We build robot arms and sell them through dealers, who install them in car-body plants and foundries. Their customers need a floor-standing six-axis industrial robot arm that swings spot-welding guns and heavy parts between stations, two or three shifts a day, in dust, weld spatter and splashed coolant. A dealer has to install it with a crane and a few fitters, and exchange a motor on site. Lines are laid out with robots standing close together, so floor space counts.

We expect to sell 1,000 arms a year. The works cost, without the cabinet, should stay near €30,000.

The arm stands on a concrete floor inside a fenced cell. It is fed by our existing cabinet: 400 V for the drives and 24 V for brakes and electronics, through two 16-pole power plugs and one 12-pin signal plug. Tools fit a flange to ISO 9409-1-160-11-M12. The arm must suit ISO 10218-1, including adjustable limits on the main turning axis and a way to free each axis without drive power.

We have machining, gear-cutting, sheet-metal, welding and assembly shops. Foundries, forges, moulders, heat treaters and catalogue suppliers are nearby.

| Target | Value |
|---|---|
| Payload | 225 kg, centred 305 mm ahead of the flange and up to 200 mm off its axis |
| Equipment carried at the elbow | 50 kg |
| Forward reach of the wrist centre | 2.55 m |
| Speed | main axes at least 80°/s, wrist axes at least 100°/s |
| Travel | base a full turn (±180°), wrist tilt at least ±100° |
| Play at each of the first two wrist axes | at most 4 minutes of arc |
| Mean power | 3.8 kW |
| Sealing | IP67 |
| Mass, without floor plate and tooling | at most 2,000 kg |
| Floor space of the foot | at most 1.5 by 1.1 m |

---

**What the load does to each joint**

The payload weighs 2,207 N. Its centre lies up to 543 mm from the wrist centre (505 ahead, 200 aside). That puts 1,200 N m on axes 4 and 5, and 440 N m on axis 6.

I set the links at 1,075 mm for the lower arm and 1,155 mm for the upper arm, which is raised 200 mm at the elbow. The shoulder stands 320 mm forward and 780 mm up. At full stretch, axis 3 carries 2,207 N × 1.71 m = 3,770 N m for the payload. A wrist of about 130 kg adds 1,400 N m.

Axis 2 is worst when leaning 80° forward. The payload gives 2,207 N × 2.77 m = 6.1 kN m, and the arm with its 50 kg of equipment gives about 7.1 kN m more. That makes 13.2 kN m, about twice what a reducer of sensible size carries.

**Unloading the shoulder**

A counterweight on a 0.6 m lever would need some 1,500 kg to supply 9 kN m. The mass limit rules it out. A larger drive would draw current just to hold still, against the power target.

I use two nested springs in a swinging can that pulls on the lower arm, 150 mm from axis 2. The eye sits 12° below the rear horizontal, so with the arm upright the pull passes through the axis and gives no moment. At 80° the springs pull 61 kN on a lever of 150 mm, or 9.2 kN m. The drive is left with 6.6 kN m at most, in mid-travel; that is an estimate to be tested.

The outer spring then carries 38 kN. Its shear stress is 8 × 38,000 × 254 / (π × 34³) = 625 MPa, or some 740 with curvature, in steel of 1,400 MPa. Upright it is half that, so fatigue has to be worked out.

The pull acts 150 mm to the side of the reducer's face. On a lower arm held from one side, it would tilt the reducer's bearings with 9 kN m. The arm's foot is therefore forked. One cheek is screwed to the reducer, and the other runs on a stub shaft in a roller bearing. The shaft's collar stands 2 mm clear of that bearing, so the reducer alone locates the arm sideways.

**Drives for six axes**

Axes 1, 2, 3 and 6 use bought cycloidal reducers, whose own bearings carry the joint, on axis 2 together with the stub shaft. Motor torque below is stall torque times ratio, before losses.

- Axis 1: 34 N m × 197 = 6.7 kN m, through a 5,000 N m reducer. Gravity asks nothing here. The 12 kN m peak brings a stretched, loaded arm of about 3,600 kg m² to 100°/s in some 0.5 s.
- Axis 2: 34 × 235 = 8.0 kN m, rated 6.7, against 6.6 needed.
- Axis 3: 30 × 235 = 7.0 kN m, rated 5.4, against about 5.2 without the tube and the elbow equipment.
- Axis 4: 30 × 48.1 = 1,440 N m, against 1,200.
- Axis 5: 12.5 × 122 = 1,530 N m, against 1,200.
- Axis 6: 7.5 × 101 = 760 N m, rated 650, against 440.

Two motor sizes serve the first four axes, which helps cost and dealers' stocks. Axes 2 and 3 need 3,525 rpm for 90°/s, and the motors allow 3,600 rpm only in short moves.

**A wrist that leaves room for cables**

Motors 5 and 6 could sit at the elbow and drive through nested shafts. That would put less weight forward, but the shafts would fill the tube that the cables need, and would add bearings and gears. Motors in the wrist weigh 18 kg together and cost axis 3 under 200 N m.

Axes 4 and 5 use spur trains from our own gear shop, with a bevel pair in axis 5. Further hollow precision reducers would take more of the cost aim. The price is play. Each last pinion therefore runs in eccentric bushes, turned until its mesh has 0.02 mm. The play of all the meshes, taken at the output, is about 0.9 minutes on axis 4 and 2.8 on axis 5.

The upper arm is a tube of 186 by 160 mm with two windows for reaching the plugs. At the windows it carries about 4.1 kN m. With the windows turned top and bottom, that gives some 20 MPa.

**A full turn with a hard stop**

A fixed lug and a fixed stop lose their own widths and cannot allow ±180°. Here the lug tips a loose pin over against one of two shoulders, which stops the axis at 182° each way. At peak torque the pin sees about 39 kN and roughly 300 MPa; a crash bends it, and it is cheap to replace. The ring above has 23 radial M12 holes for movable stops.

**Iron castings, and where they give way to aluminium**

Welded steel boxes would need many formed plates, long seams and stress relief before machining. At 1,000 a year, patterns and cores are paid off, so the base, frame, lower arm, elbow and wrist housings are sand-cast ductile iron. They have 3 mm of stock on machined faces, but many of their straight walls are drawn without draft, which the patterns must add; where that metal may go without touching a neighbour has to be worked out. Walls are 13 mm in the lower arm. Gear and wrist covers are A356 aluminium, since weight out on the arm loads the shoulder.

Gears are 16MnCr5: turned or, for the wide centre wheel, cut from plate, then hobbed, case-hardened and ground. Sheet covers and brackets are laser-cut. Motors, reducers, bevel gears, bearings and seals are bought.

**Standing on the floor**

The stretched arm tips its foot with about 16 kN m. Eight M24 bolts at a radius of 395 mm take it with at most about 10 kN each at rest, 2 × 16 / (8 × 0.395). An emergency stop pulls harder: bolts and anchors have to be worked out for it. A 40 mm steel plate spreads this to 18 anchor holes. At 960 mm wide, the plate stays within the floor limit.

**Cables, boards and sealing**

The harness rises through axis 1, climbs inside the lower arm and enters the wrist through the tube. Its wires lie loose in a sleeve, so that they share the twist. Motor 6 has its own lead, which rolls round axis 5 in a loop. A sealed bay in the frame holds the resolver board, its battery and six guarded buttons, each of which frees one brake.

**Assembly and service**

The frame, axis 1 reducer and base are joined upside down, then set on the plate. The lower arm follows, with its reducer and stub shaft. The balancer is built aside. Two jacking screws hold its rod drawn out until the eye shaft is in, and do so again for removal. The elbow and wrist are built aside too, and the wrist's cable cover goes on once the harness is in. Each motor is held by four screws and comes off with its pinion. Its brake comes off too, so the tool must be taken off first, and axes 2 and 3 each need a locking pin that holds the arm both ways while the motor is out. For these two, exchange on site is missed until it is worked out where the pins go and what load they take. Motor 6 lies behind a hood, and for motor 5 the wrist must first come off the tube, which is a weak spot for exchange on site.

**Check against the brief**

- Payload and elbow equipment: carried in the static calculation, to be tested. Axes 2 and 3 have only a few per cent in hand, on estimated masses. Before release both sums need the model's masses, and axis 3's also the tube and the 50 kg; if they fail, a larger reducer or motor.
- Reach: met, by 1 mm. With axis 2 at 80° the wrist centre reaches 320 + 1,059 + 1,172 = 2,551 mm. An upper arm of 1,142 mm would stop 12 mm short; it would take 85°, but the dampers meet at about 83°.
- Speed: main axes 90 to 100°/s, wrist 120 to 190°/s, in short moves. Lifting the full load at 90°/s takes about 10 kW from a 7.5 kW motor, so this is to be tested. The 7.5 kW is the motor's lasting power; the lift takes under 2 s and asks 6,600 / 235 = 28 N m before losses. The peak of 17,000 / 235 = 72 N m is sure only at low speed: at 3,525 rpm the motor's own voltage takes 350 × 3,525 / 3,600 = 343 of the 400 V, so the maker's torque curve must show the 28 N m and the losses there.
- Travel: met. The base turns ±180°. The wrist tilts ±120° bare, and the plates of this tool frame take the last 8°; ±100° was asked.
- Play: 0.9 and 2.8 minutes calculated, to be tested.
- Mean power: to be tested. The balancer serves it.
- IP67: to be tested. Oil rooms, motors, plugs, balancer and board bay are sealed, and the junction box on the elbow is rated IP67, since an IP65 one keeps out jets but not standing water; the cable ways in the links are open. The shaft seals still lack a dust lip against grit and spatter.
- Mass: met, at 1,750 kg against 2,000.
- Floor space: met, at about 1,345 by 960 mm against 1,500 by 1,100.
- Flange: made to the standard pattern.
- Motor exchange on site: missed for axes 2 and 3, whose locking pins have to be worked out. Motor 5 is a weak spot, since the wrist must first come off the tube; the neck needs to be longer, with an opening for it, unless the buyer, still to be asked, can work this way.
- ISO 10218-1: missed at the adjustable limits, the rest to be tested. Brake release and the threads for movable stops are provided, but not the movable stops themselves. A pair must come with each arm. At 100°/s the loaded arm brings 3,600 × 1.745² / 2 = 5.5 kJ; whether the M12 threads and the pin can take that has to be worked out.
- Cost: not costed; quotes and shop hours must be summed against €30,000. Shared motors, our own wrist gears and cast links serve it.
- Two or three shifts a day: not shown. The life of springs, gears, bearings and harness has to be worked out for the buyer's duty cycle.
- Crane: not shown. The frame's boss for a lifting eye has no thread yet; thread and slinging have to be worked out.
- Cabinet: sockets as asked; pin order and the 21 A at stall must be checked with it.

Most hole mouths in the castings are left square, and need care in deburring.

The model doesn't have all that is named above yet: it still has the walls without draft, and it lacks the locking pins for axes 2 and 3, the movable stops, the lifting thread and the dust lips.

design.py (build123d, millimetres) builds the pieces and their assembly, and ends with product, the parts list, where each made piece names the folder of its shop programs. Its other words: bodies: what moves as one, the first standing still; joins: how the copies of a body hold; joints: a tree, each at 0 in the pose drawn; loops: pins that close a linkage; couples: gears, screws, belts and cables; followers: pushed along until they touch; springs: their two ends; cables: drawn only; order: each copy with the way it comes from, and how far; show: about six seconds of the product at work; stands: false if it is held, hung or bolted down; mounted: what a wall, door or bench holds; pushed: stays until it is moved on; yearly: how many are made in a year; spec: the ratings, loads, sizes and flows of such a product; drives: what moves each axis; tools: tool points with their payload; harnesses: wires and cables with their ends, holds and runs, cut to length; tolerances: datums, sizes and fits that matter, by piece. Part 1 of 5:

FILE: design.py
"""Six-axis industrial robot arm, 225 kg at 2.55 m, on its floor plate, with a tool frame and a dress pack."""

from collections import namedtuple
from functools import cache
from math import acos, atan, atan2, cos, degrees, hypot, pi, radians, sin, tan

from build123d import *

# Each link has coordinates of its own: X forward, Y to the robot's left, Z up, with all axes at zero.

X, Y, Z = Vector(1, 0, 0), Vector(0, 1, 0), Vector(0, 0, 1)
HERE = Location()

# ------------------------------------------------------------------ axes and links
PLATE_THICK = 40
SHOULDER_X, SHOULDER_Z = 320, 780
LOWER_ARM, ELBOW_RISE, UPPER_ARM, WRIST_REACH = 1075, 200, 1155, 200
ANGLE = {1: 0, 2: 10, 3: -9, 4: 7, 5: -15, 6: -9}
RANGE = {1: (-180, 180), 2: (-65, 80), 3: (-180, 60), 4: (-300, 300), 5: (-120, 120), 6: (-300, 300)}
SPEED = {1: 100, 2: 90, 3: 90, 4: 150, 5: 120, 6: 190}

LINK = {"base": Pos(0, 0, PLATE_THICK) * Rot(0, 0, -90)}
LINK["frame"] = LINK["base"] * Rot(0, 0, ANGLE[1])
LINK["lower arm"] = LINK["frame"] * Pos(SHOULDER_X, 0, SHOULDER_Z) * Rot(0, ANGLE[2], 0)
LINK["arm housing"] = LINK["lower arm"] * Pos(0, 0, LOWER_ARM) * Rot(0, ANGLE[3], 0)
LINK["upper arm"] = LINK["arm housing"] * Pos(UPPER_ARM, 0, ELBOW_RISE) * Rot(ANGLE[4], 0, 0)
LINK["tilt housing"] = LINK["upper arm"] * Rot(0, ANGLE[5], 0)
LINK["flange"] = LINK["tilt housing"] * Pos(WRIST_REACH, 0, 0) * Rot(ANGLE[6], 0, 0)

# ------------------------------------------------------------------ features
STOCK = 3  # machining allowance on castings
DRAFT = 1.2  # degrees, on faces that a pattern forms
LEAD_IN = 1  # chamfer at the mouth of every bore
EDGE_BREAK, FINGER = 0.5, 8  # chamfer on the cut edges of pieces too large to tumble, and the smallest opening that gets it
DRILL_POINT = 118
PITCH = {3: 0.5, 4: 0.7, 5: 0.8, 6: 1, 8: 1.25, 10: 1.5, 12: 1.75, 16: 2, 20: 2.5, 24: 3}
CLEARANCE = {3: 3.4, 4: 4.5, 5: 5.5, 6: 6.6, 8: 9, 10: 11, 12: 13.5, 16: 17.5, 24: 30}
CAP_HEAD = {3: (5.5, 2.5), 4: (7, 3), 5: (8.5, 4), 6: (10, 5), 8: (13, 6), 10: (16, 8), 12: (18, 10), 16: (24, 14)}  # ISO 4762: head, key
TIGHT = 0.02  # a bearing's housing is so much smaller than its outer ring
FIXTURE_HOLE = 6.75  # holds a casting on the machine's table

Seat = namedtuple("Seat", "place d high kind")  # machined from its floor outward: face, pad, spot, bore or through
Hole = namedtuple("Hole", "place d depth kind fine edge", defaults=["drill", 0, 0])  # from its mouth inward: drill, tap or ream; fine: a fine pitch; edge: its countersink
Bolts = namedtuple("Bolts", "body size length grip spots kind", defaults=["ISO4762"])  # spots: under the heads; socket cap screws are of class 12.9
Round = namedtuple("Round", "outside inside edge", defaults=[(), 0.8])  # steps of (diameter, length[, end diameter]) from z = 0
Teeth = namedtuple("Teeth", "module count start end shift thin", defaults=[0, 0.02])  # thin: this gear's share of the backlash
Key = namedtuple("Key", "wide high long shaft sunk z corner", defaults=[0])  # DIN 6885 A on the shaft's +X side; B if its seat's corner radius is given
Bearing = namedtuple("Bearing", "name bore outside wide grams apart corner", defaults=[None, 0])  # apart: the ring that is fitted without the rollers; corner: its bore's chamfer
BOLTS = {}


def at(point, way=Z, x=None):
    """A place whose Z axis points along way."""
    way = Vector(way)
    return Location(Plane(point, x_dir=x or (Y if abs(way.X) > 1e-6 and abs(way.Y) < 1e-6 else X if abs(way.X) < 1e-6 else Z), z_dir=way))


def polar(r, angle):
    return r * cos(radians(angle)), r * sin(radians(angle))


def ring(place, r, count, start=0):
    return [place * Pos(*polar(r, start + 360 * k / count)) for k in range(count)]


def groups(place, r, count, step):
    """Three groups of screws, one in each post of a reducer's carrier."""
    return [place * Pos(*polar(r, post + step * (k - (count - 1) / 2))) for post in (0, 120, 240) for k in range(count)]


def spread(place, points):
    return [place * Pos(*p) for p in points]


def grid(place, xs, ys):
    return spread(place, [(x, y) for x in xs for y in ys])


def side(y):
    """The plane for a side view (x, z); it faces the robot's right."""
    return Plane((0, y, 0), x_dir=X, z_dir=-Y)


def front(x):
    """The plane for a front view (y, z)."""
    return Plane((x, 0, 0), x_dir=Y, z_dir=X)


def level(z):
    return Plane.XY.offset(z)


def outline(corners):
    """A face through corners (x, y) or (x, y, radius)."""
    turns = []
    for a, b, c in zip([corners[-1], *corners], corners, [*corners[1:], corners[0]]):
        p = Vector(*b[:2])
        u, v = (Vector(*a[:2]) - p).normalized(), (Vector(*c[:2]) - p).normalized()
        half = acos(u.dot(v)) / 2
        turns.append([p + u * (b[2] / tan(half)), p + (u + v).normalized() * (b[2] / sin(half) - b[2]), p + v * (b[2] / tan(half))] if len(b) > 2 else [p])
    return closed(turns)


def belt(circles, inset=0):
    """The face inside a belt laid anticlockwise round circles (x, y, radius)."""
    leave = [degrees(atan2(b[1] - a[1], b[0] - a[0]) - acos((a[2] - b[2]) / hypot(b[0] - a[0], b[1] - a[1]))) for a, b in zip(circles, [*circles[1:], circles[0]])]
    return closed([[Vector(x, y) + Vector(*polar(r - inset, a + f * ((b - a) % 360))) for f in (0, 0.5, 1)] for (x, y, r), a, b in zip(circles, [leave[-1], *leave], leave)])


def closed(turns):
    edges = []
    for turn, following in zip(turns, [*turns[1:], turns[0]]):
        edges += [Edge.make_three_point_arc(*turn)] if len(turn) > 1 else []
        edges.append(Edge.make_line(turn[-1], following[0]))
    return Face(Wire(edges))


def patch(x0, x1, y0, y1, r=0):
    return outline([(x, y, r) if r else (x, y) for x, y in ((x0, y0), (x1, y0), (x1, y1), (x0, y1))])


def hexagon(flats):
    return outline([polar(flats / 2 / cos(pi / 6), a) for a in range(0, 360, 60)])


def both_sides(half):
    return [*half, *[(x, -y, *r) for x, y, *r in half[::-1] if y]]


def slab(face, plane, depth, mode=Mode.ADD, edge=0, taper=0, ends=(-1,)):
    """Extrudes a sketch from a plane; edge rounds its far end (or the ends given)."""
    plane = plane if isinstance(plane, Plane) else Plane(plane)
    with BuildPart(mode=Mode.PRIVATE) as feature:
        extrude(face if face.normal_at().Z * depth > 0 else -face, abs(depth), taper=taper)
        if edge:
            rims = feature.edges().group_by(Axis((0, 0, 0), (0, 0, depth)))
            fillet([e for k in ends for e in rims[k]], edge)
    add(plane * feature.part, mode=mode)


def turned(corners, place=HERE, mode=Mode.ADD, arc=360):
    """Revolves a half section (r, z[, radius]) about the place's Z axis."""
    revolve(place * (Plane.XZ * outline(corners)), place.z_axis, arc, mode=mode)


def rod(places, d, start, end, mode=Mode.ADD):
    with Locations(*[p * Pos(0, 0, (start + end) / 2) for p in (places if isinstance(places, list) else [places])]):
        Cylinder(d / 2, abs(end - start), mode=mode)


def hoop(bore, d, start, end, place=HERE, mode=Mode.ADD):
    turned([(bore / 2, start), (d / 2, start), (d / 2, end), (bore / 2, end)], place, mode)


def seat_room(seat):
    r = seat.d / 2
    mouth = [(r, seat.high - LEAD_IN), (r + LEAD_IN, seat.high)] if seat.kind in ("bore", "through") else [(r, seat.high)]
    return seat.place * Solid.revolve(Plane.XZ * outline([(0, 0), (r, 0), *mouth, (0, seat.high)]), 360, Axis.Z)


def pitch_of(hole):
    return hole.fine or PITCH.get(hole.d, 0)


def hole_room(hole):
    r, z = hole.d / 2, -hole.depth
    corners = [(0, 0), *dict.fromkeys([(r + hole.edge, 0), (r, -hole.edge)]), (r, z)]
    if hole.kind == "tap":
        r -= pitch_of(hole) / 2
        corners += [(r, z), (r, z := z - 3 * pitch_of(hole))]
    return hole.place * Solid.revolve(Plane.XZ * outline([*corners, (0, z - r / tan(radians(DRILL_POINT / 2)))]), 360, Axis.Z)


def machine(seats=(), holes=(), home=HERE):
    """Cuts seats and holes. They are given in the link's coordinates, where the piece lies at home."""
    for room in [seat_room(s) for s in seats if s.kind != "spot"]:
        add(home.inverse() * room, mode=Mode.SUBTRACT)
    for rooms in ([seat_room(s) for s in seats if s.kind == "spot"], [hole_room(h) for h in holes]):
        if rooms:
            add([home.inverse() * room for room in rooms], mode=Mode.SUBTRACT)


def faced(point, way, d):
    return Seat(at(point, way), d, STOCK + 1, "face")


def bored(point, way, d, high, kind="bore"):
    return Seat(at(point, way), d, high, kind)


def break_rims(piece, seats, home=None):
    """Chamfers the outer edges of machined faces."""
    places = [home.inverse() * seat.place if home else seat.place for seat in seats]
    faces = [piece.faces().filter_by(Plane(place)).filter_by_position(place.z_axis, -0.01, 0.01).sort_by(SortBy.AREA)[-1] for place in places]
    chamfer([edge for face in faces for edge in face.outer_wire().edges()], EDGE_BREAK)


def open_edges(face):
    return [wire for wire in face.wires() if wire.length > pi * FINGER]


def break_edges(piece):
    """Chamfers the outline and the openings on both faces of a plate, or on both ends of a profile."""
    faces = piece.faces().sort_by(Axis.Z)
    chamfer([edge for face in (faces[0], faces[-1]) for wire in open_edges(face) for edge in wire.edges()], EDGE_BREAK)


def clear(name, start=0, end=None):
    """Clearance holes for a set of screws, between two depths under their heads."""
    b = BOLTS[name]
    return [Hole(s * Pos(0, 0, -start), CLEARANCE[b.size], (end or b.grip) - start + 1) for s in b.spots]


def tapped(name, depth=None):
    b = BOLTS[name]
    return [Hole(s * Pos(0, 0, -b.grip), b.size, depth or b.length - b.grip + 2 * PITCH[b.size], "tap") for s in b.spots]


def sunk(name, high, d=None):
    return [Seat(s, d or CAP_HEAD[BOLTS[name].size][0] + 2, high, "spot") for s in BOLTS[name].spots]


def fixture_holes(way, depth, *points):
    return [Hole(at(p, way), FIXTURE_HOLE, depth) for p in points]


def drilled_on(name, depth, which):
    """Tapped holes that are drilled right through, to serve as fixture holes."""
    return [Hole(tapped(name)[k].place, FIXTURE_HOLE, depth) for k in which]


def contour(steps, edge, inside=False):
    """One side of a turned piece's half section as (r, z), with every outer corner chamfered."""
    out, z, into = [], 0, 1 if inside else -1
    for k, (d, length, *cone) in enumerate(steps):
        r0, r1 = d / 2, (cone[0] if cone else d) / 2
        drop0 = into * ((steps[k - 1][2] if len(steps[k - 1]) > 2 else steps[k - 1][0]) / 2 - r0) if k else 2 * edge
        drop1 = into * (steps[k + 1][0] / 2 - r1) if k + 1 < len(steps) else 2 * edge
        c0, c1 = (max(min(edge, drop / 2), 0) * bool(d and not cone) for drop in (drop0, drop1))
        out += [(r0 + into * c0, z), (r0, z + c0), (r1, z + length - c1), (r1 + into * c1, z + length)]
        z += length
    return list(dict.fromkeys(out))


def length_of(shape):
    return sum(step[1] for step in shape.outside)


def half_section(shape):
    return contour(shape.outside, shape.edge) + contour(shape.inside or [(0, length_of(shape))], shape.edge, True)[::-1]


def lathe(shape):
    turned(half_section(shape))


PRESSURE_ANGLE = radians(20)


def flank(module, count, shift, thin, heights=(0, 0.06, 0.2, 0.42, 0.7, 1)):
    """An involute flank from root to tip, as (radius, half the tooth's angle there)."""
    pitch = module * count / 2
    base, root, tip = pitch * cos(PRESSURE_ANGLE), pitch + (shift - 1.25) * module, pitch + (shift + 1) * module
    involute = lambda r: tan(acos(min(base / r, 1))) - acos(min(base / r, 1))
    half = (module * (pi / 2 + 2 * shift * tan(PRESSURE_ANGLE)) - thin) / (2 * pitch) + involute(pitch)
    low = max(base, root)
    return [(r, degrees(half - involute(r))) for r in [root] * (root < base) + [low + (tip - low) * f for f in heights]]


def toothed(shape, teeth):
    """A turned blank with its widest step as a spur gear; a tooth stands on +X."""
    rise, step, edges = flank(teeth.module, teeth.count, teeth.shift, teeth.thin), 360 / teeth.count, []
    for k in range(teeth.count):
        up, down = ([Vector(*polar(r, k * step + way * a)) for r, a in rise] for way in (-1, 1))
        edges += [Edge.make_line(*up[:2])] if len(up) > 6 else []
        edges += [Edge.make_spline(up[-6:]), Edge.make_line(up[-1], down[-1]), Edge.make_spline(down[:-7:-1])]
        edges += [Edge.make_line(down[1], down[0])] if len(up) > 6 else []
        edges.append(Edge.make_line(down[0], Vector(*polar(rise[0][0], (k + 1) * step - rise[0][1]))))
    hub = rise[0][0] - 0.1
    turned(list(dict.fromkeys((min(r, hub) if teeth.start <= z <= teeth.end else r, z) for r, z in half_section(shape))))
    slab(Face(Wire(edges), [Wire.make_circle(hub)]), level(teeth.start), teeth.end - teeth.start)


def blank(teeth):
    return teeth.module * (teeth.count + 2 + 2 * teeth.shift), teeth.end - teeth.start


def centres(a, b):
    return a.module * (a.count + b.count) / 2


def key_place(key):
    return at((key.shaft / 2 - key.sunk, 0, key.z), X, Z)


def key_seat(key, mode=Mode.SUBTRACT, place=None):
    half, corner = key.wide / 2, key.corner * (mode == Mode.SUBTRACT)
    end = key.long / 2 + corner
    slab(patch(-end, end, -half, half, corner) if key.corner else belt([(half - end, 0, half), (end - half, 0, half)]), place or key_place(key), key.high, mode)


def keyway_top(key):
    return key.shaft / 2 + key.high - key.sunk + 0.3


def keyway(key, length):
    slab(patch(0, keyway_top(key), -key.wide / 2, key.wide / 2), level(0), length, Mode.SUBTRACT)


# ------------------------------------------------------------------ bought units
# Motors: z = 0 is the flange's face and the shaft points to -z
# A motor's stall torque is what it holds without end; it gives its power at 3000 rpm, and 3600 rpm for short moves
Motor = namedtuple("Motor", "kw stall brake square long spigot shaft shank screw flange sockets kg")
MOTOR_STUB, MOTOR_SPIGOT, MOTOR_LID, SHANK_LONG = 30, 10, 50, 38
MOTORS = {
    "Main": Motor(7.5, 34, 45, 180, 290, 130, 40, 22, 12, 18, [((-22, 96, 265), Y), ((22, 96, 265), Y)], 29),
    "Arm": Motor(6.5, 30, 40, 170, 290, 110, 35, 20, 12, 18, [((0, 91, 265), Y)], 25),
    "Wrist": Motor(2.8, 12.5, 18, 115, 240, 80, 25, 16, 8, 14, [((0, 0, 246), Z)], 11),
    "Flange": Motor(1.7, 7.5, 10, 100, 200, 80, 25, 14, 6, 12, [((0, 56, 52), Y)], 7),  # it has a gland and a lead in place of a socket
}
# Cycloidal reducers: z = 0 is the output face and the motor lies toward +z
Reducer = namedtuple("Reducer", "name place carrier long body case flange_d flange bore sun crank_r motor_z shank ratio kg")
SHOULDER = at((SHOULDER_X, 0, SHOULDER_Z), Y)
ON_Y = at((0, 0, 0), Y)
ON_X = at((0, 0, 0), X)
BASE_TOP, ARM_FACE, HEAD_FACE, DISC_BACK, PILOT = 228, -85, -345, 160, 6  # the joint faces, and how deep the carriers sit in them
EYE_RADIUS, EYE_ANGLE = 150, 12  # the balancer pulls behind and below axis 2
REDUCERS = {
    1: Reducer("hollow cycloidal reducer 5000 N m, 35.6:1", Pos(0, 0, BASE_TOP - PILOT), 370, 163, 444, (18, 171), 530, (18, 63), 151, 150, 128, 0, 0, 35.6, 150),
    2: Reducer("cycloidal reducer 7000 N m, 235:1", at((0, ARM_FACE - PILOT, 0), Y) * Rot(0, 0, -EYE_ANGLE), 330, 151, 400, (16, 149), 470, (111, 141), 31, 30, 73, 256, 22, 235, 100),
    3: Reducer("cycloidal reducer 5400 N m, 235:1", at((0, HEAD_FACE - PILOT, 0), Y) * Rot(0, 0, -90), 270, 148, 316, (14, 153), 370, (39, 66), 29, 28, 58, 211, 20, 235, 66),
    6: Reducer("cycloidal reducer 780 N m, 101:1", at((DISC_BACK + PILOT, 0, 0), -X), 130, 90, 160, (16, 94), 214, (48, 66), 19, 18, 33, 114, 14, 101, 13),
}


def motor_bolts(body, size, place, length):
    m = MOTORS[size]
    return Bolts(body, m.screw, length, m.flange, ring(place * Pos(0, 0, m.flange), round(0.6 * m.square), 4, 45))


def octagon(square, corner, r=3):
    a, b = square / 2, square / 2 - corner
    return outline([(a, -b, r), (a, b, r), (b, a, r), (-b, a, r), (-a, b, r), (-a, -b, r), (-b, -a, r), (b, -a, r)])


def motor_rooms(m):
    """Where the winding, the rear bearing, the brake and the resolver begin."""
    return 26, m.long - 100, m.long - 82, m.long - 46


def make_motor_stator(m):
    winding, bearing, brake, _ = motor_rooms(m)
    with BuildPart() as stator:
        slab(octagon(m.square, 0.06 * m.square), level(0), m.flange)
        slab(octagon(m.square - 4, 0.25 * m.square), level(m.flange), m.long - MOTOR_LID - m.flange)
        rod(HERE, m.spigot - 0.04, -MOTOR_SPIGOT, 0)
        hoop(m.spigot - 4.8, m.spigot + 1, -7, -3, mode=Mode.SUBTRACT)
        slab(octagon(m.square - 1, 0.25 * m.square), level(bearing), m.long - MOTOR_LID - 2 - bearing)  # the rear bearing shield
        rod(HERE, m.shaft + 1, -MOTOR_SPIGOT, m.long, Mode.SUBTRACT)
        rod(HERE, m.shaft + 28, 4, bearing + 14, Mode.SUBTRACT)
        rod(HERE, 0.62 * m.square + 2, winding - 3, bearing - 2, Mode.SUBTRACT)
        rod(HERE, 0.8 * m.square, brake, m.long, Mode.SUBTRACT)
        rod(ring(HERE, round(0.6 * m.square), 4, 45), CLEARANCE[m.screw], 0, m.flange, Mode.SUBTRACT)
        for point, way in m.sockets:
            if point[2] < m.long - MOTOR_LID:
                rod(at(point, way), 26, -9, 0)
    return stator.part


def make_motor_rotor(m):
    winding, bearing, _, resolver = motor_rooms(m)
    with BuildPart() as rotor:
        rod(HERE, m.shaft, -MOTOR_STUB, resolver + 22)
        rod(HERE, m.shaft + 8, 18, bearing)
        rod(HERE, 0.62 * m.square, winding, bearing - 5)
        rod(HERE, m.shank, -MOTOR_STUB, SHANK_LONG + 2 - MOTOR_STUB, Mode.SUBTRACT)
    return rotor.part


def make_motor_bearing(m):
    with BuildPart() as bearing:
        hoop(m.shaft + 0.06, m.shaft + 28, 0, 13.95)
    return bearing.part


def make_motor_brake(m):
    _, _, start, end = motor_rooms(m)
    with BuildPart() as brake:
        hoop(m.shaft + 1, 0.8 * m.square, start, end)
        hoop(0.66 * m.square, m.square, start + 6, start + 11, mode=Mode.SUBTRACT)
    return brake.part


def make_motor_resolver(m):
    with BuildPart() as resolver:
        hoop(m.shaft + 1, m.shaft + 32, motor_rooms(m)[3], motor_rooms(m)[3] + 22)
    return resolver.part


def make_motor_end_cover(m):
    with BuildPart() as cover:
        slab(octagon(m.square, 0.25 * m.square, 6), level(m.long - MOTOR_LID), MOTOR_LID, edge=4)
        rod([at(*socket) for socket in m.sockets if socket[0][2] > m.long - MOTOR_LID] or [Pos(0, 0, m.long - 1)], 26, -9, 0)
        rod(HERE, 0.86 * m.square, m.long - MOTOR_LID, m.long - 6, Mode.SUBTRACT)
        heads = ring(Pos(0, 0, m.long - 16), 0.49 * m.square, 4, 45)
        rod(heads, 0.1 * m.square, 0, 16, Mode.SUBTRACT)
        rod(heads, 0.055 * m.square, 0, 0.035 * m.square)  # its captive screws
        for head in heads:
            slab(hexagon(0.028 * m.square), head * Pos(0, 0, 1), 8, Mode.SUBTRACT)
    return cover.part


def make_motor_o_ring(m):
    with BuildPart() as seal:
        Torus(m.spigot / 2 - 1, 1.5)
    return seal.part


def reducer_levels(r):
    """Main bearing's width, the discs' lower and upper face, and the underside of the spur gears."""
    return round(0.14 * r.long), round(0.33 * r.long), round(0.65 * r.long), round(0.86 * r.long)


def carrier_posts(r, grow, start, end, mode):
    inner = max(0.2 * r.carrier, r.bore / 2 + 30)
    for post in (0, 120, 240):
        turned([(inner - grow, start), (0.45 * r.carrier + grow, start), (0.45 * r.carrier + grow, end), (inner - grow, end)], Rot(0, 0, post - 38 - grow), mode, 76 + 2 * grow)


def make_reducer_case(axis):
    r = REDUCERS[axis]
    wide, low, high, _ = reducer_levels(r)
    with BuildPart() as case:
        hoop(r.carrier + 0.1, r.body - 0.04, *r.case)
        hoop(r.carrier + 0.1, r.flange_d, *r.flange)
        rod(HERE, r.carrier + wide, low - wide - 2, high + wide + 2, Mode.SUBTRACT)
        name = f"Reducer {axis} case screw"
        machine(sunk(name, 18) if axis == 1 else (), clear(name) + witness(f"Reducer {axis} case"), CASE_HOME[axis])
    return case.part


def make_reducer_carrier(axis):
    r = REDUCERS[axis]
    wide, low, high, gears = reducer_levels(r)
    with BuildPart() as carrier:
        hoop(r.bore, r.carrier, 0, low - 1)
        hoop(r.bore, r.carrier, high + 1, gears)
        carrier_posts(r, 0, low - 1, high + 1, Mode.ADD)
        hoop(r.carrier - 8, r.carrier + 1, low - wide - 2.05, high + wide + 2.05, mode=Mode.SUBTRACT)
        rod(ring(HERE, r.crank_r, 3, 60), 0.11 * r.carrier, 12, r.long, Mode.SUBTRACT)
        if not r.shank:
            rod(HERE, r.bore + 16, high + 10, high + 24, Mode.SUBTRACT)
        name = f"Reducer {axis} output screw"
        machine(holes=clear(name) if axis == 2 else tapped(name), home=CARRIER_HOME[axis])
    return carrier.part


def make_reducer_main_bearing(axis):
    r = REDUCERS[axis]
    with BuildPart() as bearing:
        hoop(r.carrier - 7.94, r.carrier + reducer_levels(r)[0], 0, reducer_levels(r)[0])
    return bearing.part


def make_reducer_disc(axis):
    r = REDUCERS[axis]
    wide, low, high, _ = reducer_levels(r)
    with BuildPart() as disc:  # lobes, pins and eccentrics left out
        hoop(r.bore + 8, r.carrier + wide - 2, 0, (high - low) / 2 - 0.5)
        carrier_posts(r, 2, 0, high, Mode.SUBTRACT)
        rod(ring(HERE, r.crank_r, 3, 60), 0.11 * r.carrier, 0, high, Mode.SUBTRACT)
    return disc.part


def make_reducer_crank(axis):
    r = REDUCERS[axis]
    with BuildPart() as crank:
        rod(HERE, 0.11 * r.carrier, 12, r.long - 2)
        rod(HERE, 2 * r.crank_r - r.sun - 1, reducer_levels(r)[3] + 1, r.long - 7)
    return crank.part


def make_reducer_input_gear(axis):
    r = REDUCERS[axis]
    with BuildPart() as gear:
        if r.shank:
            rod(HERE, r.sun, reducer_levels(r)[2] + 8, r.motor_z - MOTOR_STUB)
            rod(HERE, r.shank + 0.03, r.motor_z - MOTOR_STUB, r.motor_z - MOTOR_STUB + SHANK_LONG)
        else:
            top = WHEEL_1_Z - r.place.position.Z
            hoop(126, r.sun, reducer_levels(r)[2] + 8, top + 12)
            hoop(126, 190, top - 12, top)
            hoop(126, r.bore + 15.9, reducer_levels(r)[2] + 10.05, reducer_levels(r)[2] + 23.95)  # its ball race
            machine(holes=tapped("Centre wheel screw", 12), home=r.place)
    return gear.part


@cache
def make_screw(kind, size, length):
    with BuildPart() as screw:
        rod(HERE, size, -length, 0)
        if kind == "ISO4017":
            slab(outline([polar(0.866 * size, a) for a in range(0, 360, 60)]), level(0), 0.625 * size)
        else:
            (head, key), high = (CAP_HEAD[size], size) if kind == "ISO4762" else ((1.75 * size, 0.625 * size), 0.55 * size)
            rim = [(head / 2, 0.9 * high), (0.44 * head, high)] if kind == "ISO4762" else [(head / 2, 0.25 * high), (0.38 * head, 0.65 * high), (0.22 * head, high)]
            turned([(0, 0), (head / 2, 0), *rim, (0, high)])
            slab(outline([polar(0.577 * key, a) for a in range(0, 360, 60)]), level(0.45 * high), high, Mode.SUBTRACT)
    return screw.part


def make_inner_ring(b):
    section = (b.outside - b.bore) / 2
    with BuildPart() as inner:
        if b.apart == "inner":  # its one rib lies against the shaft's shoulder
            hoop(b.bore, b.bore + 0.4 * section, 0, b.wide)
            hoop(b.bore, b.bore + 0.6 * section, 0.8 * b.wide + 0.03, b.wide)
        else:
            hoop(b.bore, b.bore + 0.6 * section, 0, b.wide)
            hoop(b.bore, b.outside - 0.5 * section - 0.06, 0.2 * b.wide + 0.03, 0.8 * b.wide - 0.03)  # the rollers as one band
        if b.corner:
            chamfer(inner.edges().filter_by(GeomType.CIRCLE).group_by(SortBy.RADIUS)[0], b.corner)
    return inner.part


def make_outer_ring(b):
    section = (b.outside - b.bore) / 2
    with BuildPart() as outer:
        hoop(b.outside - 0.8 * section, b.outside, 0, b.wide)
        if b.apart == "inner":
            hoop(b.bore + 0.4 * section + 0.06, b.outside, 0.2 * b.wide, 0.8 * b.wide)  # the rollers as one band
        else:
            rod(HERE, b.outside - 0.5 * section, 0.2 * b.wide, b.wide if b.apart else 0.8 * b.wide, Mode.SUBTRACT)
    return outer.part


def make_lip_seal(shaft, d, wide):
    with BuildPart() as seal:  # form A of DIN 3760
        turned([(d / 2, 0), (d / 2, wide), (d / 2 - 2, wide), (d / 2 - 2, 2), (shaft / 2 + 3.5, 2), (shaft / 2 + 2.5, wide - 1), (shaft / 2 - 0.2, wide - 1), (shaft / 2 - 0.2, wide - 2.5), (shaft / 2 + 1.5, 0)])
    return seal.part


def make_key(key):
    with BuildPart() as part:
        key_seat(key, Mode.ADD, HERE)
    return part.part


def make_turned(shape):
    with BuildPart() as part:
        lathe(shape)
    return part.part


DOWEL, DIAMOND = Round([(8, 20)]), [(3, 0), (0, 5.5), (-3, 0), (0, -5.5)]
PLUG_THREAD, PLUG_PITCH, PLUG_LONG = 16, 1.5, 12  # DIN 908
VENT_PLUG, NIPPLE = (10, 1, 8), (6, 5.5)  # DIN 906: thread, pitch, long; DIN 71412 A: thread, long
SEALING_PLUG = Round([(FIXTURE_HOLE + 0.05, 8)], edge=0.4)  # as expanded


def make_shim(bore, d, thick):
    with BuildPart() as shim:
        hoop(bore + 0.14, d, 0, thick)
    return shim.part


def make_oil_plug():
    with BuildPart() as plug:
        rod(HERE, PLUG_THREAD, -PLUG_LONG, 0)
        rod(HERE, 21, 0, 4.5)
        slab(outline([polar(4.6, a) for a in range(0, 360, 60)]), level(-3), 8, Mode.SUBTRACT)
    return plug.part


def make_vent_plug():
    d, _, long = VENT_PLUG
    with BuildPart() as plug:
        rod(HERE, d, -long, 0)
        slab(hexagon(5), level(0), -4, Mode.SUBTRACT)
    return plug.part


def make_grease_nipple():
    d, long = NIPPLE
    with BuildPart() as nipple:
        turned([(0, -long), (d / 2, -long), (d / 2, 3), (2.2, 5), (3.25, 7, 1), (2, 10), (0, 10)])
        slab(hexagon(7), level(0), 3)
    return nipple.part


def make_diamond_pin():
    """A cover's second dowel. Its free half is relieved towards the first, so the holes' distance may differ by 0.08"""
    (d, long), = DOWEL.outside
    with BuildPart() as pin:
        lathe(Round([(d + 0.02, long)]))  # the shank is p6
        slab(patch(-d, d, -d, d) - outline(DIAMOND), level(long), -long / 2, Mode.SUBTRACT)
        hoop(d - 0.03, 2 * d, long / 2, long, mode=Mode.SUBTRACT)  # the lands are e7
    return pin.part


def dowel_holes(places, flip=False, dowel=DOWEL):
    (d, long), = dowel.outside
    return [Hole(p * Rot(180 * flip, 0, 0), d, long / 2 + 3, "ream") for p in places]


def plug_holes(places, depth):
    return [Hole(p, PLUG_THREAD, depth, "tap", PLUG_PITCH) for p in places]


DAMPER_SIZE, DAMPER_HIGH, DAMPER_STUD = 44, 32, (10, 16)


def make_damper():
    with BuildPart() as damper:
        slab(patch(-DAMPER_SIZE / 2, DAMPER_SIZE / 2, -DAMPER_SIZE / 2, DAMPER_SIZE / 2, 4), level(0), DAMPER_HIGH, edge=3)
        rod(HERE, DAMPER_STUD[0], -DAMPER_STUD[1], 0)
    return damper.part


# Cable clamps: a lined ring on an M8 stud. The cable runs along z and the stud along +x
Clamp = namedtuple("Clamp", "piece body point along stud wall")
CLAMP_SIZES = {"Trunk cable clamp": (16, 60), "Power cable clamp": (12, 60), "Lower arm cable clamp": (19, 125), "Elbow cable clamp": (19, 112),
               "Branch cable clamp": (12, 60), "Tube cable clamp": (12, 91), "Thin cable clamp": (9, 52), "Coupling clamp": (21, 34)}
CLAMPS = {
    "base trunk": Clamp("Trunk cable clamp", "base", (-270, -24, 92), X, Z, 38),
    "base branch": Clamp("Power cable clamp", "base", (-270, 24, 92), X, Z, 38),
    "frame trunk": Clamp("Trunk cable clamp", "frame", (105, -135, 502), Vector(0.6, -0.8, 0), -Z, 44),
    "frame branch": Clamp("Power cable clamp", "frame", (75, 135, 502), Vector(0.28, 0.96, 0), -Z, 44),
    "right signal": Clamp("Thin cable clamp", "frame", (165, -125, 496), Y, -Z, 38),
    "left signal": Clamp("Thin cable clamp", "frame", (165, 135, 496), Y, -Z, 38),
    "shoulder": Clamp("Lower arm cable clamp", "frame", (347, -315, 548), Z, Vector(*polar(1, 235)), 105),  # slanted, so that tap and gauge pass in front of the pedestal
    "arm foot": Clamp("Lower arm cable clamp", "lower arm", (70, -315, 350), Z, -X, 95),
    "arm head": Clamp("Lower arm cable clamp", "lower arm", (10, -425, 630), Z, -Y, 98),
    "elbow": Clamp("Elbow cable clamp", "arm housing", (-160, 40, -82), Y, Z, 99),
    "gear cover": Clamp("Branch cable clamp", "arm housing", (-318, 60, 70), Vector(0, -0.28, 0.96), X, 46),
    "tube": Clamp("Tube cable clamp", "upper arm", (-860, 0, 0), X, -Z, 76),
    "coupling": Clamp("Coupling clamp", "upper arm", (-742, -40, -40), X, Vector(0, -1, -1).normalized(), 22.6),
    "cheek": Clamp("Thin cable clamp", "upper arm", (-190, -180, -60), Vector(0.96, 0, -0.28), Y, 38),
    "trunnion": Clamp("Thin cable clamp", "tilt housing", (35, -188, 0), Vector(0.6, 0, 0.8), Y, 38),
}


def make_cable_clamp(bore, reach):
    with BuildPart() as clamp:  # it opens to take the cable; hinge, catch and lining are left out
        turned([(bore / 2, -9, 1.5), (bore / 2 + 4, -9), (bore / 2 + 4, 9), (bore / 2, 9, 1.5)])
        rod(ON_X, 13, bore / 2 + 2, bore / 2 + 12)
        rod(ON_X, 8, bore / 2 + 12, reach)
    return clamp.part


def clamp_holes(*names, spare=2.5):
    return [Hole(at(Vector(c.point) + c.stud * c.wall, -c.stud), 8, CLAMP_SIZES[c.piece][1] - c.wall + spare, "tap") for c in map(CLAMPS.get, names)]


def make_zero_mark():
    with BuildPart() as plate:
        slab(patch(-20, 20, -12, 12, 2), level(0), 3)
        slab(outline([(-1.5, 12), (0, 7, 0.3), (1.5, 12)]), level(0), 3, Mode.SUBTRACT)
        rod(grid(HERE, (-12, 12), (0,)), CLEARANCE[4], 0, 3, Mode.SUBTRACT)
    return plate.part


ZERO_MARKS = {"Frame": ("frame", at((394, -164, 402), X)), "Elbow": ("arm housing", at((216, 0, 333), Z, -Y)), "Wrist": ("upper arm", at((133, 130, 0), X, Z))}
for link, (body, place) in ZERO_MARKS.items():
    BOLTS[f"{link} mark screw"] = Bolts(body, 4, 10, 3, grid(place * Pos(0, 0, 3), (-12, 12), (0,)))

WITNESS = {  # drilled dimples that stand in line with one another, or with a plate's notch, when their axis is at zero
    1: {"Stop post": at((0, 332, 348), Z), "Frame": at((0, 312, 396), Y)},
    2: {"Frame": at((SHOULDER_X + 238, -70, SHOULDER_Z), X), "Lower arm": at((222, -97, 0), X)},
    3: {"Lower arm": at((-192, -376, LOWER_ARM), -X), "Arm housing": at((-199, -330, 0), -X)},
    4: {"Upper arm tube": at((-905, 0, 93), Z)},
    5: {"Reducer 6 case": at((112, 107, 0), Y)},
    6: {"Reducer 6 case": at((144, 0, 80), Z), "Turning disc": at((-33, 0, 80), Z)}}


def witness(piece):
    return [Hole(marks[piece] * Pos(0, 0, 1), 5, 2) for marks in WITNESS.values() if piece in marks]


def mark_pad(link, depth):
    slab(patch(-23, 23, -13, 13, 4), ZERO_MARKS[link][1], -depth)


# ------------------------------------------------------------------ floor plate and base
PLATE_OUTLINE = both_sides([(520, 0, 1500), (490, 300, 260), (215, 480, 20), (-570, 470, 120), (-700, 380, 60)])
ANCHORS = both_sides([(455, 92), (405, 272), (312, 345), (262, 412), (50, 448), (-140, 446), (-228, 428), (-315, 443), (-526, 442)])
FOOT_CIRCLE, FOOT_ANGLES, FOOT_SPREAD, FOOT_SEAT = 395, (52, 128, 232, 308), 13, 66
BASE_FOOT = both_sides([(410, 0, 1100), (372, 250, 170), (185, 398, 170), (-430, 398, 20)])
BASE_ROOM = both_sides([(378, 0, 1000), (342, 232, 140), (175, 366, 140), (-450, 366, 20)])
BASE_CLEAR, BASE_HIGH, BOX_TOP, BOX_HALF, BASE_DECK = 4, 88, 210, 399, 190
BASE_NECK = [(0, 70), (378, 70), (378, 87), (222, 140, 12), (222, 180, 10), (197, 198, 8), (197, BASE_TOP + STOCK), (0, BASE_TOP + STOCK)]
NECK_ROOM = [(0, 30), (335, 30), (335, 68, 10), (190, 118, 15), (172, BASE_DECK - STOCK, 4), (54, BASE_DECK - STOCK), (54, 240), (0, 240)]
BOX_SIDE = [(-335, BASE_CLEAR), (-350, 110, 40), (-400, 206, 30), (-724, 206, 22), (-655, BASE_CLEAR)]
BOX_ROOM = [(-365, -10), (-374, 105, 20), (-415, 184, 15), (-694, 184, 12), (-628, -10)]
BOX_BACK = at((-689.5, 0, 105), Vector(-202, 0, -69).normalized(), Y)  # the sloping rear wall
POST_FOOT = 130
BASE_SHEET = 4
SOCKETS = {name: BOX_BACK * Pos(across, 0, BASE_SHEET) for name, across in (("A", 130), ("B", -20), ("signal", -150))}
SOCKET_SCREWS = (-51.5, 51.5), (-16, 16)  # bulkhead housing, size 16 B
EARTH_STUD, EARTH = Round([(6, 10), (14, 4), (6, 12)], edge=0.5), at((-600, BOX_HALF - 22, 130), -Y)
GUIDES = [Pos(*polar(FOOT_CIRCLE, a)) for a in FOOT_ANGLES]
GUIDE_SLEEVE = Round([(45.06, 20), (44.96, 14)], [(30, 34)])
CABLE_SLEEVE, SLEEVE_Z = Round([(120.1, 24), (120, 230)], [(110, 254)], 1.5), 200
DRAIN_ANGLE, DRAIN_IN, DRAIN_OUT, DRAIN_Z = 72, 69, 203, 208  # axis 1 drains from under its carrier, between two groups of screws
DRAIN = Rot(0, 0, DRAIN_ANGLE) * at((DRAIN_OUT, 0, DRAIN_Z), X, -Z)
DRAIN_HOLES = [*plug_holes([DRAIN], 15), Hole(DRAIN, 14, DRAIN_OUT - DRAIN_IN), Hole(Pos(*polar(DRAIN_IN, DRAIN_ANGLE), BASE_TOP - PILOT), 10, BASE_TOP - PILOT - DRAIN_Z)]

BOLTS["Base bolt"] = Bolts("base", 24, 100, FOOT_SEAT + 4, [Pos(*polar(FOOT_CIRCLE, a + s), FOOT_SEAT + 4) for a in FOOT_ANGLES for s in (-FOOT_SPREAD, FOOT_SPREAD)], "ISO4017")
BOLTS["Reducer 1 output screw"] = Bolts("base", 16, 60, BASE_TOP - PILOT - BASE_DECK, groups(at((0, 0, BASE_DECK), -Z), 145, 7, 11))
BOLTS["Base cover screw"] = Bolts("base", 6, 16, BASE_SHEET, grid(Pos(0, 0, BOX_TOP + BASE_SHEET), (-680, -540), (-320, 0, 320)), "ISO7380")
BOLTS["Connector plate screw"] = Bolts("base", 6, 16, BASE_SHEET, grid(BOX_BACK * Pos(0, 0, BASE_SHEET), (-235, 235), (-55, 55)))
BOLTS["Power socket screw"] = Bolts("base", 4, 8, 4, [s for n in "AB" for s in grid(SOCKETS[n] * Pos(0, 0, 4), *SOCKET_SCREWS)])
BOLTS["Signal socket screw"] = Bolts("base", 3, 6, 3, grid(SOCKETS["signal"] * Pos(0, 0, 3), (-14, 14), (-14, 14)))
BOLTS["Stop post screw"] = Bolts("base", 12, 40, 20, spread(Pos(0, 0, POST_FOOT + 20), [(-95, 285), (-35, 278), (-100, 345), (28, 274)]))

FLOOR_PLATE_SEATS = [Seat(g * Pos(0, 0, -20), 45, 20, "bore") for g in GUIDES[::2]]
FLOOR_PLATE_HOLES = [*tapped("Base bolt", PLATE_THICK + 6), *[Hole(Pos(*p), 18, PLATE_THICK + 1, edge=EDGE_BREAK) for p in ANCHORS]]
BASE_SEATS = [
    faced((0, 0, 0), -Z, 1000), faced((0, 0, BASE_DECK), -Z, 326), *[Seat(g * Pos(0, 0, 16) * Rot(180, 0, 0), 45, 16, "bore") for g in GUIDES[::2]],
    faced((0, 0, BASE_TOP), Z, 420), bored((0, 0, BASE_TOP - PILOT), Z, 370.04, PILOT), bored((0, 0, SLEEVE_Z), Z, 120, BASE_TOP - PILOT - SLEEVE_Z),
    faced((-610, 0, BOX_TOP), Z, 740), *[Seat(s * Pos(0, 0, -4), 56, 34, "spot") for s in BOLTS["Base bolt"].spots]]
BASE_HOLES = [
    *clear("Base bolt", 4), *[Hole(g * Pos(0, 0, 95), 30, 100) for g in GUIDES], *clear("Reducer 1 output screw"), *tapped("Base cover screw"),
    *tapped("Connector plate screw"), *tapped("Stop post screw"), Hole(EARTH * Pos(0, 0, -22) * Rot(180, 0, 0), 6, 25, "tap"), *clamp_holes("base trunk", "base branch"), *DRAIN_HOLES,
    *fixture_holes(Z, 150, (270, 0, 140), (-300, 150, 140), (-300, -150, 140), (-460, 300, 210), (-460, -300, 210))]


def floor_plate_blank():
    with BuildPart() as plate:
        slab(outline(PLATE_OUTLINE), level(-PLATE_THICK), PLATE_THICK)
    return plate.part


def make_floor_plate():
    with BuildPart() as plate:
        add(floor_plate_blank())
        break_edges(plate)
        machine(FLOOR_PLATE_SEATS, FLOOR_PLATE_HOLES)
    return plate.part


def base_casting():
    with BuildPart() as base:
        slab(outline(BASE_FOOT), level(BASE_CLEAR), BASE_HIGH - BASE_CLEAR, edge=14)
        turned(BASE_NECK)
        slab(outline([(*c[:2], 20) if len(c) < 3 else c for c in [(-331, -24), *BOX_SIDE[1:-1], (-645.4, -24)]]), side(BOX_HALF), 2 * BOX_HALF, edge=18, ends=(0, -1))
        slab(patch(-800, 0, -450, 450), level(BASE_CLEAR), -40, Mode.SUBTRACT)
        slab(patch(-130, 130, 60, 160, 30), front(-420), 240)  # cable tunnel
        slab(patch(-698, -522, -342, 342, 20), level(190), BOX_TOP + STOCK - 190)  # land for the cover
        slab(patch(215, 315, -46, 46, 10), level(85), 47, edge=5)  # calibration pads
        slab(patch(300, 388, -50, 50, 10), level(75), 28, edge=5)
        slab(patch(-125, 50, 250, 378, 14), level(75), POST_FOOT - 75, edge=4)
        rod(DRAIN, 28, -14, 0)
        slab(outline(BASE_ROOM), level(-10), 72, Mode.SUBTRACT, edge=10)
        turned(NECK_ROOM, mode=Mode.SUBTRACT)
        slab(patch(-107, 32, 240, 358, 16), level(POST_FOOT - 38), -42, Mode.SUBTRACT, edge=6, ends=(0,))  # cores out the stop post's pad
        slab(outline(BOX_ROOM), side(BOX_HALF - 22), 2 * BOX_HALF - 44, Mode.SUBTRACT)
        slab(patch(-106, 106, 20, 136, 16), front(-430), 290, Mode.SUBTRACT)
        slab(patch(-662, -558, -300, 300, 25), level(170), 60, Mode.SUBTRACT)
        slab(patch(-205, 205, -38, 38, 20), BOX_BACK * Pos(0, 0, 1), -40, Mode.SUBTRACT)
        for a in FOOT_ANGLES:
            slab(belt([(*polar(FOOT_CIRCLE, a + s), 27 if s else 30) for s in (-FOOT_SPREAD, 0, FOOT_SPREAD)]), level(-STOCK), FOOT_SEAT + 6 + STOCK)
    return base.part


def make_base():
    with BuildPart() as base:
        add(base_casting())
        machine(BASE_SEATS, BASE_HOLES)
    return base.part


def make_drain_hose():
    with BuildPart() as hose:
        way = Edge.make_spline([(0, 0, 8), (20, 0, 31), (44, 0, 34), (60, 0, 58)], [Z, Z])
        sweep(Plane((0, 0, 8)) * Face(Wire.make_circle(6.5), [Wire.make_circle(4)]), way)
        hoop(8, PLUG_THREAD, -PLUG_LONG, 0)
        slab(hexagon(22), level(0), 8)
        rod(HERE, 8, 0, 8, Mode.SUBTRACT)
        hoop(8, 17, 58, 76, Pos(60, 0))
        slab(hexagon(19), Pos(60, 0, 76), 18)  # the sealing cap
    return hose.part


def make_base_cover():
    with BuildPart() as cover:
        slab(outline(both_sides([(-522, 342, 20), (-760, 342, 40), (-830, 290, 40)])), level(0), BASE_SHEET)
        for way in (1, -1):
            slab(belt([(-772, way * 230 - 35, 36), (-772, way * 230 + 35, 36)]), level(0), BASE_SHEET, Mode.SUBTRACT)
        machine(holes=clear("Base cover screw"), home=Pos(0, 0, BOX_TOP))
        break_edges(cover)
    return cover.part


CONNECTOR_PLATE_HOLES = [*tapped("Power socket screw", BASE_SHEET + 2), *tapped("Signal socket screw", BASE_SHEET + 2)]


def make_connector_plate():
    with BuildPart() as plate:
        slab(patch(-250, 250, -70, 70, 10), level(0), BASE_SHEET)
        for name in "AB":
            slab(patch(-43, 43, -18, 18, 3), BOX_BACK.inverse() * SOCKETS[name], -BASE_SHEET, Mode.SUBTRACT)
        rod(BOX_BACK.inverse() * SOCKETS["signal"], 24, -BASE_SHEET, 0, Mode.SUBTRACT)
        machine(holes=clear("Connector plate screw") + CONNECTOR_PLATE_HOLES, home=BOX_BACK)
        break_edges(plate)
    return plate.part


def make_power_socket():
    with BuildPart() as socket:  # bulkhead housing, size 16 B
        slab(patch(-58, 58, -22, 22, 4), level(0), 4)
        slab(patch(-46, 46, -21, 21, 4), level(4), 25)
        slab(patch(-41, 41, -17, 17, 3), level(0), -22)
        slab(patch(-42, 42, -17, 17, 3), level(12), 20, Mode.SUBTRACT)
        rod(grid(HERE, *SOCKET_SCREWS), CLEARANCE[4], 0, 4, Mode.SUBTRACT)
    return socket.part


def make_signal_socket():
    with BuildPart() as socket:  # M23 flange socket
        slab(patch(-18, 18, -18, 18, 3), level(0), 3)
        rod(HERE, 23, -22, 22)
        rod(HERE, 19, 8, 22, Mode.SUBTRACT)
        rod(grid(HERE, (-14, 14), (-14, 14)), CLEARANCE[3], 0, 3, Mode.SUBTRACT)
    return socket.part


def make_earth_nut():
    with BuildPart() as nut:
        slab(outline([polar(5.77, a) for a in range(0, 360, 60)]), level(0), 5.2)
        rod(HERE, 6, 0, 5.2, Mode.SUBTRACT)
    return nut.part


# The end stop of axis 1: the gear ring's lug tips a pin over against one of the post's two shoulders, and is stopped at 182 degrees each way.
# The pin holds the drive's peak torque at 300 MPa, and bends to take up a crash
STOP_PIVOT, STOP_PIN_THICK, STOP_PIN_PLAY, STOP_SWING = Vector(-20, 323, 180), 20, 2, 23
STOP_PIN = [(0, 3, 28), (0, 150, 16)]  # its heel is centred above the pivot, and swings clear of the post's cast foot
STOP_SCREW, STOP_SCREW_HOME = Round([(16, 27), (19.95, STOP_PIN_THICK + STOP_PIN_PLAY), (30, 12)], edge=0.4), at(STOP_PIVOT, -Y)
STOP_PIN_HOME, STOP_PIN_HOLE = STOP_SCREW_HOME * Pos(0, 0, STOP_PIN_PLAY / 2) * Rot(0, 0, STOP_SWING), Hole(Pos(0, 0, STOP_PIN_THICK), 20, STOP_PIN_THICK + 2, "ream")
LINK["stop pin"] = LINK["base"]
STOP_POST_SEATS = [faced((-40, 310, POST_FOOT), -Z, 260), *sunk("Stop post screw", 4)]
STOP_POST_HOLES = [*clear("Stop post screw"), Hole(STOP_SCREW_HOME, 16, 46, "tap"), *witness("Stop post")]


def stop_post_casting():
    parting = side(STOP_PIVOT.Y)
    with BuildPart() as post:
        slab(outline([(43, 135), (41, 232, 3), (-86, 232, 3), (-116, 135)]), parting, STOP_PIN_THICK + 3, taper=DRAFT)  # the shoulders
        for way in (1, -1):
            slab(belt(STOP_PIN), STOP_SCREW_HOME * Rot(0, 0, way * STOP_SWING), 30, Mode.SUBTRACT, taper=-DRAFT)
        slab(patch(-30.5, 30.5, -50, 60, 2), STOP_SCREW_HOME, 30, Mode.SUBTRACT, taper=-DRAFT)
        for y in (258, 372):
            slab(patch(-120, 45, POST_FOOT - STOCK, POST_FOOT + 22, 3), parting, STOP_PIVOT.Y - y, taper=DRAFT)
        slab(outline([(35, 135), (10, 300, 20), (35, 312, 2), (35, 345, 5), (-50, 352, 8), (-80, 135)]), parting, STOP_PIVOT.Y - 364, taper=DRAFT)
        loft([side(y) * patch(-83 + lean, -66 - lean, 135, top) for y, lean, top in ((302, 0, 222), (270, 1, 140))])  # the web
    return post.part


def make_stop_pin():
    with BuildPart() as pin:
        slab(belt(STOP_PIN), level(0), STOP_PIN_THICK)
        machine(holes=[STOP_PIN_HOLE])
    return pin.part


def make_stop_screw():
    with BuildPart() as screw:
        lathe(STOP_SCREW)
        slab(hexagon(10), level(length_of(STOP_SCREW)), -8, Mode.SUBTRACT)
    return screw.part


def make_stop_post():
    with BuildPart() as post:
        add(stop_post_casting())
        machine(STOP_POST_SEATS, STOP_POST_HOLES)
    return post.part


# ------------------------------------------------------------------ axis 1 and frame
RING_Z, FRAME_Z, GEAR_ROOF, FLOOR_Z, MOTOR_1_Z, WHEEL_1_Z = 285, 385, 428, 450, 462, 398
RIBS, RIB_RADIUS, RING_RADIUS = 24, 297, 270
STOP_LUG = Rot(0, 0, degrees(atan2(STOP_PIVOT.Y, STOP_PIVOT.X)) - 180) * Pos(0, 0, FRAME_Z - 2)
WHEEL_1_TEETH, PINION_1_TEETH = Teeth(3, 105, 0, 20), Teeth(3, 19, 0, 30, thin=0.1)
CENTRE_WHEEL = Round([blank(WHEEL_1_TEETH)], [(150.04, 20)], 0)
PINION_1 = Round([blank(PINION_1_TEETH), (34, 6), (22.03, SHANK_LONG)])
MOTOR_1_ANGLE = 108
MOTOR_1 = at((*polar(centres(WHEEL_1_TEETH, PINION_1_TEETH), MOTOR_1_ANGLE), MOTOR_1_Z), Z, -Y)
WHEEL_1 = Pos(0, 0, WHEEL_1_Z) * Rot(0, 0, MOTOR_1_ANGLE)
DRUM_RADIUS, DRUM_RIGHT, DRUM_LEFT, DRUM_SHOULDER, FLANGE_2_Y, MOTOR_2_Y = 258, -55, 78, 20, 50, 165
REAR_LUG_ANGLES = (-102, -90)  # the arm's rear damper meets this lug above the balancer's housing
MOTOR_2 = SHOULDER * Pos(0, 0, MOTOR_2_Y)
FLANGE_2 = SHOULDER * Pos(0, 0, FLANGE_2_Y)
FRAME_FLOOR = [(0, FRAME_Z - STOCK), (276, FRAME_Z - STOCK), (279, 388), (312, 388), (312, 414, 6), (285, 420, 12), (268, FLOOR_Z, 12), (0, FLOOR_Z)]
PEDESTAL = [(130, 422, 30), (345, 422, 32), (SHOULDER_X, SHOULDER_Z, DRUM_RADIUS)]
PEDESTAL_ROOM = [(122, 450, 10), (355, 438, 10), (455, 548, 10), (320, 516, 200), (190, 552, 200), (108, 645, 10)]
WALL_IN, WALL_OUT, EAR_FACE, BAY_FLOOR, BAY_RIM = -422, -480, -520, -440, -530
SCOOP_FRONT = [(-30, 392), (-30, 449), (-320, 449, 150), (WALL_IN, 515, 30), (WALL_IN, 900), (WALL_OUT, 900), (WALL_OUT, 545, 170), (-325, 392, 90)]
SCOOP_SIDE = [(372, 380), (428, 470, 60), (420, 880, 98), (245, 880, 70), (200, 830, 40), (-56, 765, 200), (-350, 745, 75), (-350, 590, 62), (-225, 560, 50), (-170, 470, 40), (-170, 380)]
BAY_OUTLINE = [(-172, 752, 20), (-135, 610, 40), (-70, 548, 40), (140, 548, 40), (175, 655, 30), (236, 715, 40), (228, 836, 44), (135, 836, 44), (90, 792, 30), (-56, 757, 100)]
BAY_ROOM = [(-146, 732, 10), (-116, 620, 25), (-62, 568, 25), (125, 568, 25), (156, 665, 30), (214, 724, 25), (209, 816, 30), (143, 816, 30), (100, 774, 30), (-53, 737, 100)]
TRUNNION = Vector(-285, -235, 650)
LEFT_EAR_FACE, EAR_THICK, EAR_PAD, PIN_JOURNAL = 2 * TRUNNION.Y - WALL_OUT, WALL_IN - WALL_OUT, 2, 28
EAR_PADS = [at((TRUNNION.X, y, TRUNNION.Z), way) * Pos(0, 0, EAR_PAD) for y, way in ((WALL_OUT, -Y), (LEFT_EAR_FACE, Y))]

TRUNNION_PIN = Round([(39.97, PIN_JOURNAL), (49.97, EAR_THICK + EAR_PAD + 1.7), (96, 10)])  # its shoulder leaves the bearing 0.3 of end play
TRUNNION_PINS = [pad * Pos(0, 0, 10 - length_of(TRUNNION_PIN)) for pad in EAR_PADS]
LEFT_EAR = [(-285, 650, 62), (-225, 445, 28), (-135, 445, 28)]
BAY_ENTRY, TUNNEL = (118, 628), (165, 486)  # cable ways
SUPPORT_BEARING = Bearing("spherical roller bearing 22212 C3", 60, 110, 28, 1150)
SUPPORT_Y = -470
EAR = at((SHOULDER_X, EAR_FACE, SHOULDER_Z), -Y)
EAR_CAP = Round([(109.85, 22), (164, 14), (164, 22, 112)], [(98, 40), (0, 18)])
BAY = at((0, BAY_FLOOR, 0), -Y)
GASKET_THICK, GASKET_GAP = 1.5, 1.2  # steel spacers hold its squeeze to 20%
BAY_SEAT, BAY_COVER = at((0, BAY_RIM, 0), -Y), at((0, BAY_RIM - GASKET_GAP, 0), -Y)
BAY_SCREWS = [(-152, 718), (-131, 637), (-70, 562), (26, 558), (120, 560), (158, 638), (220, 717), (215, 810), (143, 822), (73, 777), (-4, 758), (-81, 746)]
BAY_COVER_THICK = 4
# A guarded button for each brake: axes 1 to 3 in the upper row and 4 to 6 in the lower
BUTTONS = spread(BAY_COVER * Pos(0, 0, BAY_COVER_THICK), [(x, z) for z in (766, 730) for x in (128, 160, 192)])
BUTTON, BUTTON_CAP, BUTTON_DEEP = Round([(16, 29), (26, 10)], [(0, 25), (12, 6), (20, 8)], 0.5), Round([(11.9, 5), (15, 3)], edge=0.5), 28
GASKET_HOLES = [Hole(Pos(*p, GASKET_THICK), 12.5, GASKET_THICK) for p in BAY_SCREWS]
BAY_FIXTURE = fixture_holes(Y, 80, (-120, -415, 683))
BAY_PLUG, COVER_CAP, COVER_CAPS = Round([(70.6, 16), (76, 3)]), Round([(32.6, 5), (44, 3)]), [(-5, 662), (75, 662)]
BAY_CABLES = {"B": ((122, 635), 16), "C": ((119, 617), 9.5)}  # where each harness passes the grommet, and how thick it is
POTTING_D, POTTING_DEEP = 44, 14  # resin fills the grommet's cup and the gaps between the wires
STANDOFF_HIGH, BOARD_THICK = 10, 1.6
BOARDS = {"Measurement board": (BAY * Pos(-30, 683, STANDOFF_HIGH), 150, 86), "Brake release board": (BAY * Pos(10, 604, STANDOFF_HIGH), 130, 56)}
BOARD_HOLES = {name: [(x * (long / 2 - 5), y * (wide / 2 - 5)) for x in (-1, 0, 1) for y in (-1, 1)] for name, (_, long, wide) in BOARDS.items()}
STANDOFFS = [s for name, (place, *_) in BOARDS.items() for s in spread(place * Pos(0, 0, -STANDOFF_HIGH), BOARD_HOLES[name])]
BATTERY = BAY * Pos(85, 712) * Rot(0, 0, 90)
EYE = Vector(-EYE_RADIUS * cos(radians(EYE_ANGLE)), TRUNNION.Y, -EYE_RADIUS * sin(radians(EYE_ANGLE)))
EYE_ON_FRAME = (LINK["frame"].inverse() * LINK["lower arm"] * Pos(EYE)).position
FLOOR_CLAMPS = ("frame trunk", "frame branch", "right signal", "left signal")
FRAME_PLUGS = [Pos(-150, -90, FLOOR_Z)]
FLANGE_2_PLUGS = spread(FLANGE_2 * Pos(0, 0, 38), [(60, -140), (-40, 150)])

BOLTS["Reducer 1 case screw"] = Bolts("frame", 16, 160, 128, ring(at((0, 0, FRAME_Z - 128), -Z), 246, RIBS, 7.5))
BOLTS["Centre wheel screw"] = Bolts("centre gear", 8, 30, 20, ring(WHEEL_1 * Pos(0, 0, 20), 85, 8))
BOLTS["Motor 1 screw"] = motor_bolts("frame", "Main", MOTOR_1, 35)
BOLTS["Reducer 2 case screw"] = Bolts("frame", 12, 80, 52, ring(SHOULDER * Pos(0, 0, DRUM_SHOULDER + 52), 220, 32))
BOLTS["Motor 2 screw"] = motor_bolts("frame", "Main", MOTOR_2, 40)
BOLTS["Ear cap screw"] = Bolts("frame", 8, 30, 14, ring(EAR * Pos(0, 0, 14), 70, 4, 45))
BOLTS["Trunnion screw"] = Bolts("frame", 8, 25, 10, [s for pad in EAR_PADS for s in ring(pad * Pos(0, 0, 10), 37, 4, 0)])
BOLTS["Bay cover screw"] = Bolts("frame", 6, 16, BAY_COVER_THICK + GASKET_GAP, spread(BAY_COVER * Pos(0, 0, BAY_COVER_THICK), BAY_SCREWS))
BOLTS["Board screw"] = Bolts("frame", 4, 8, BOARD_THICK, [s * Pos(0, 0, STANDOFF_HIGH + BOARD_THICK) for s in STANDOFFS])
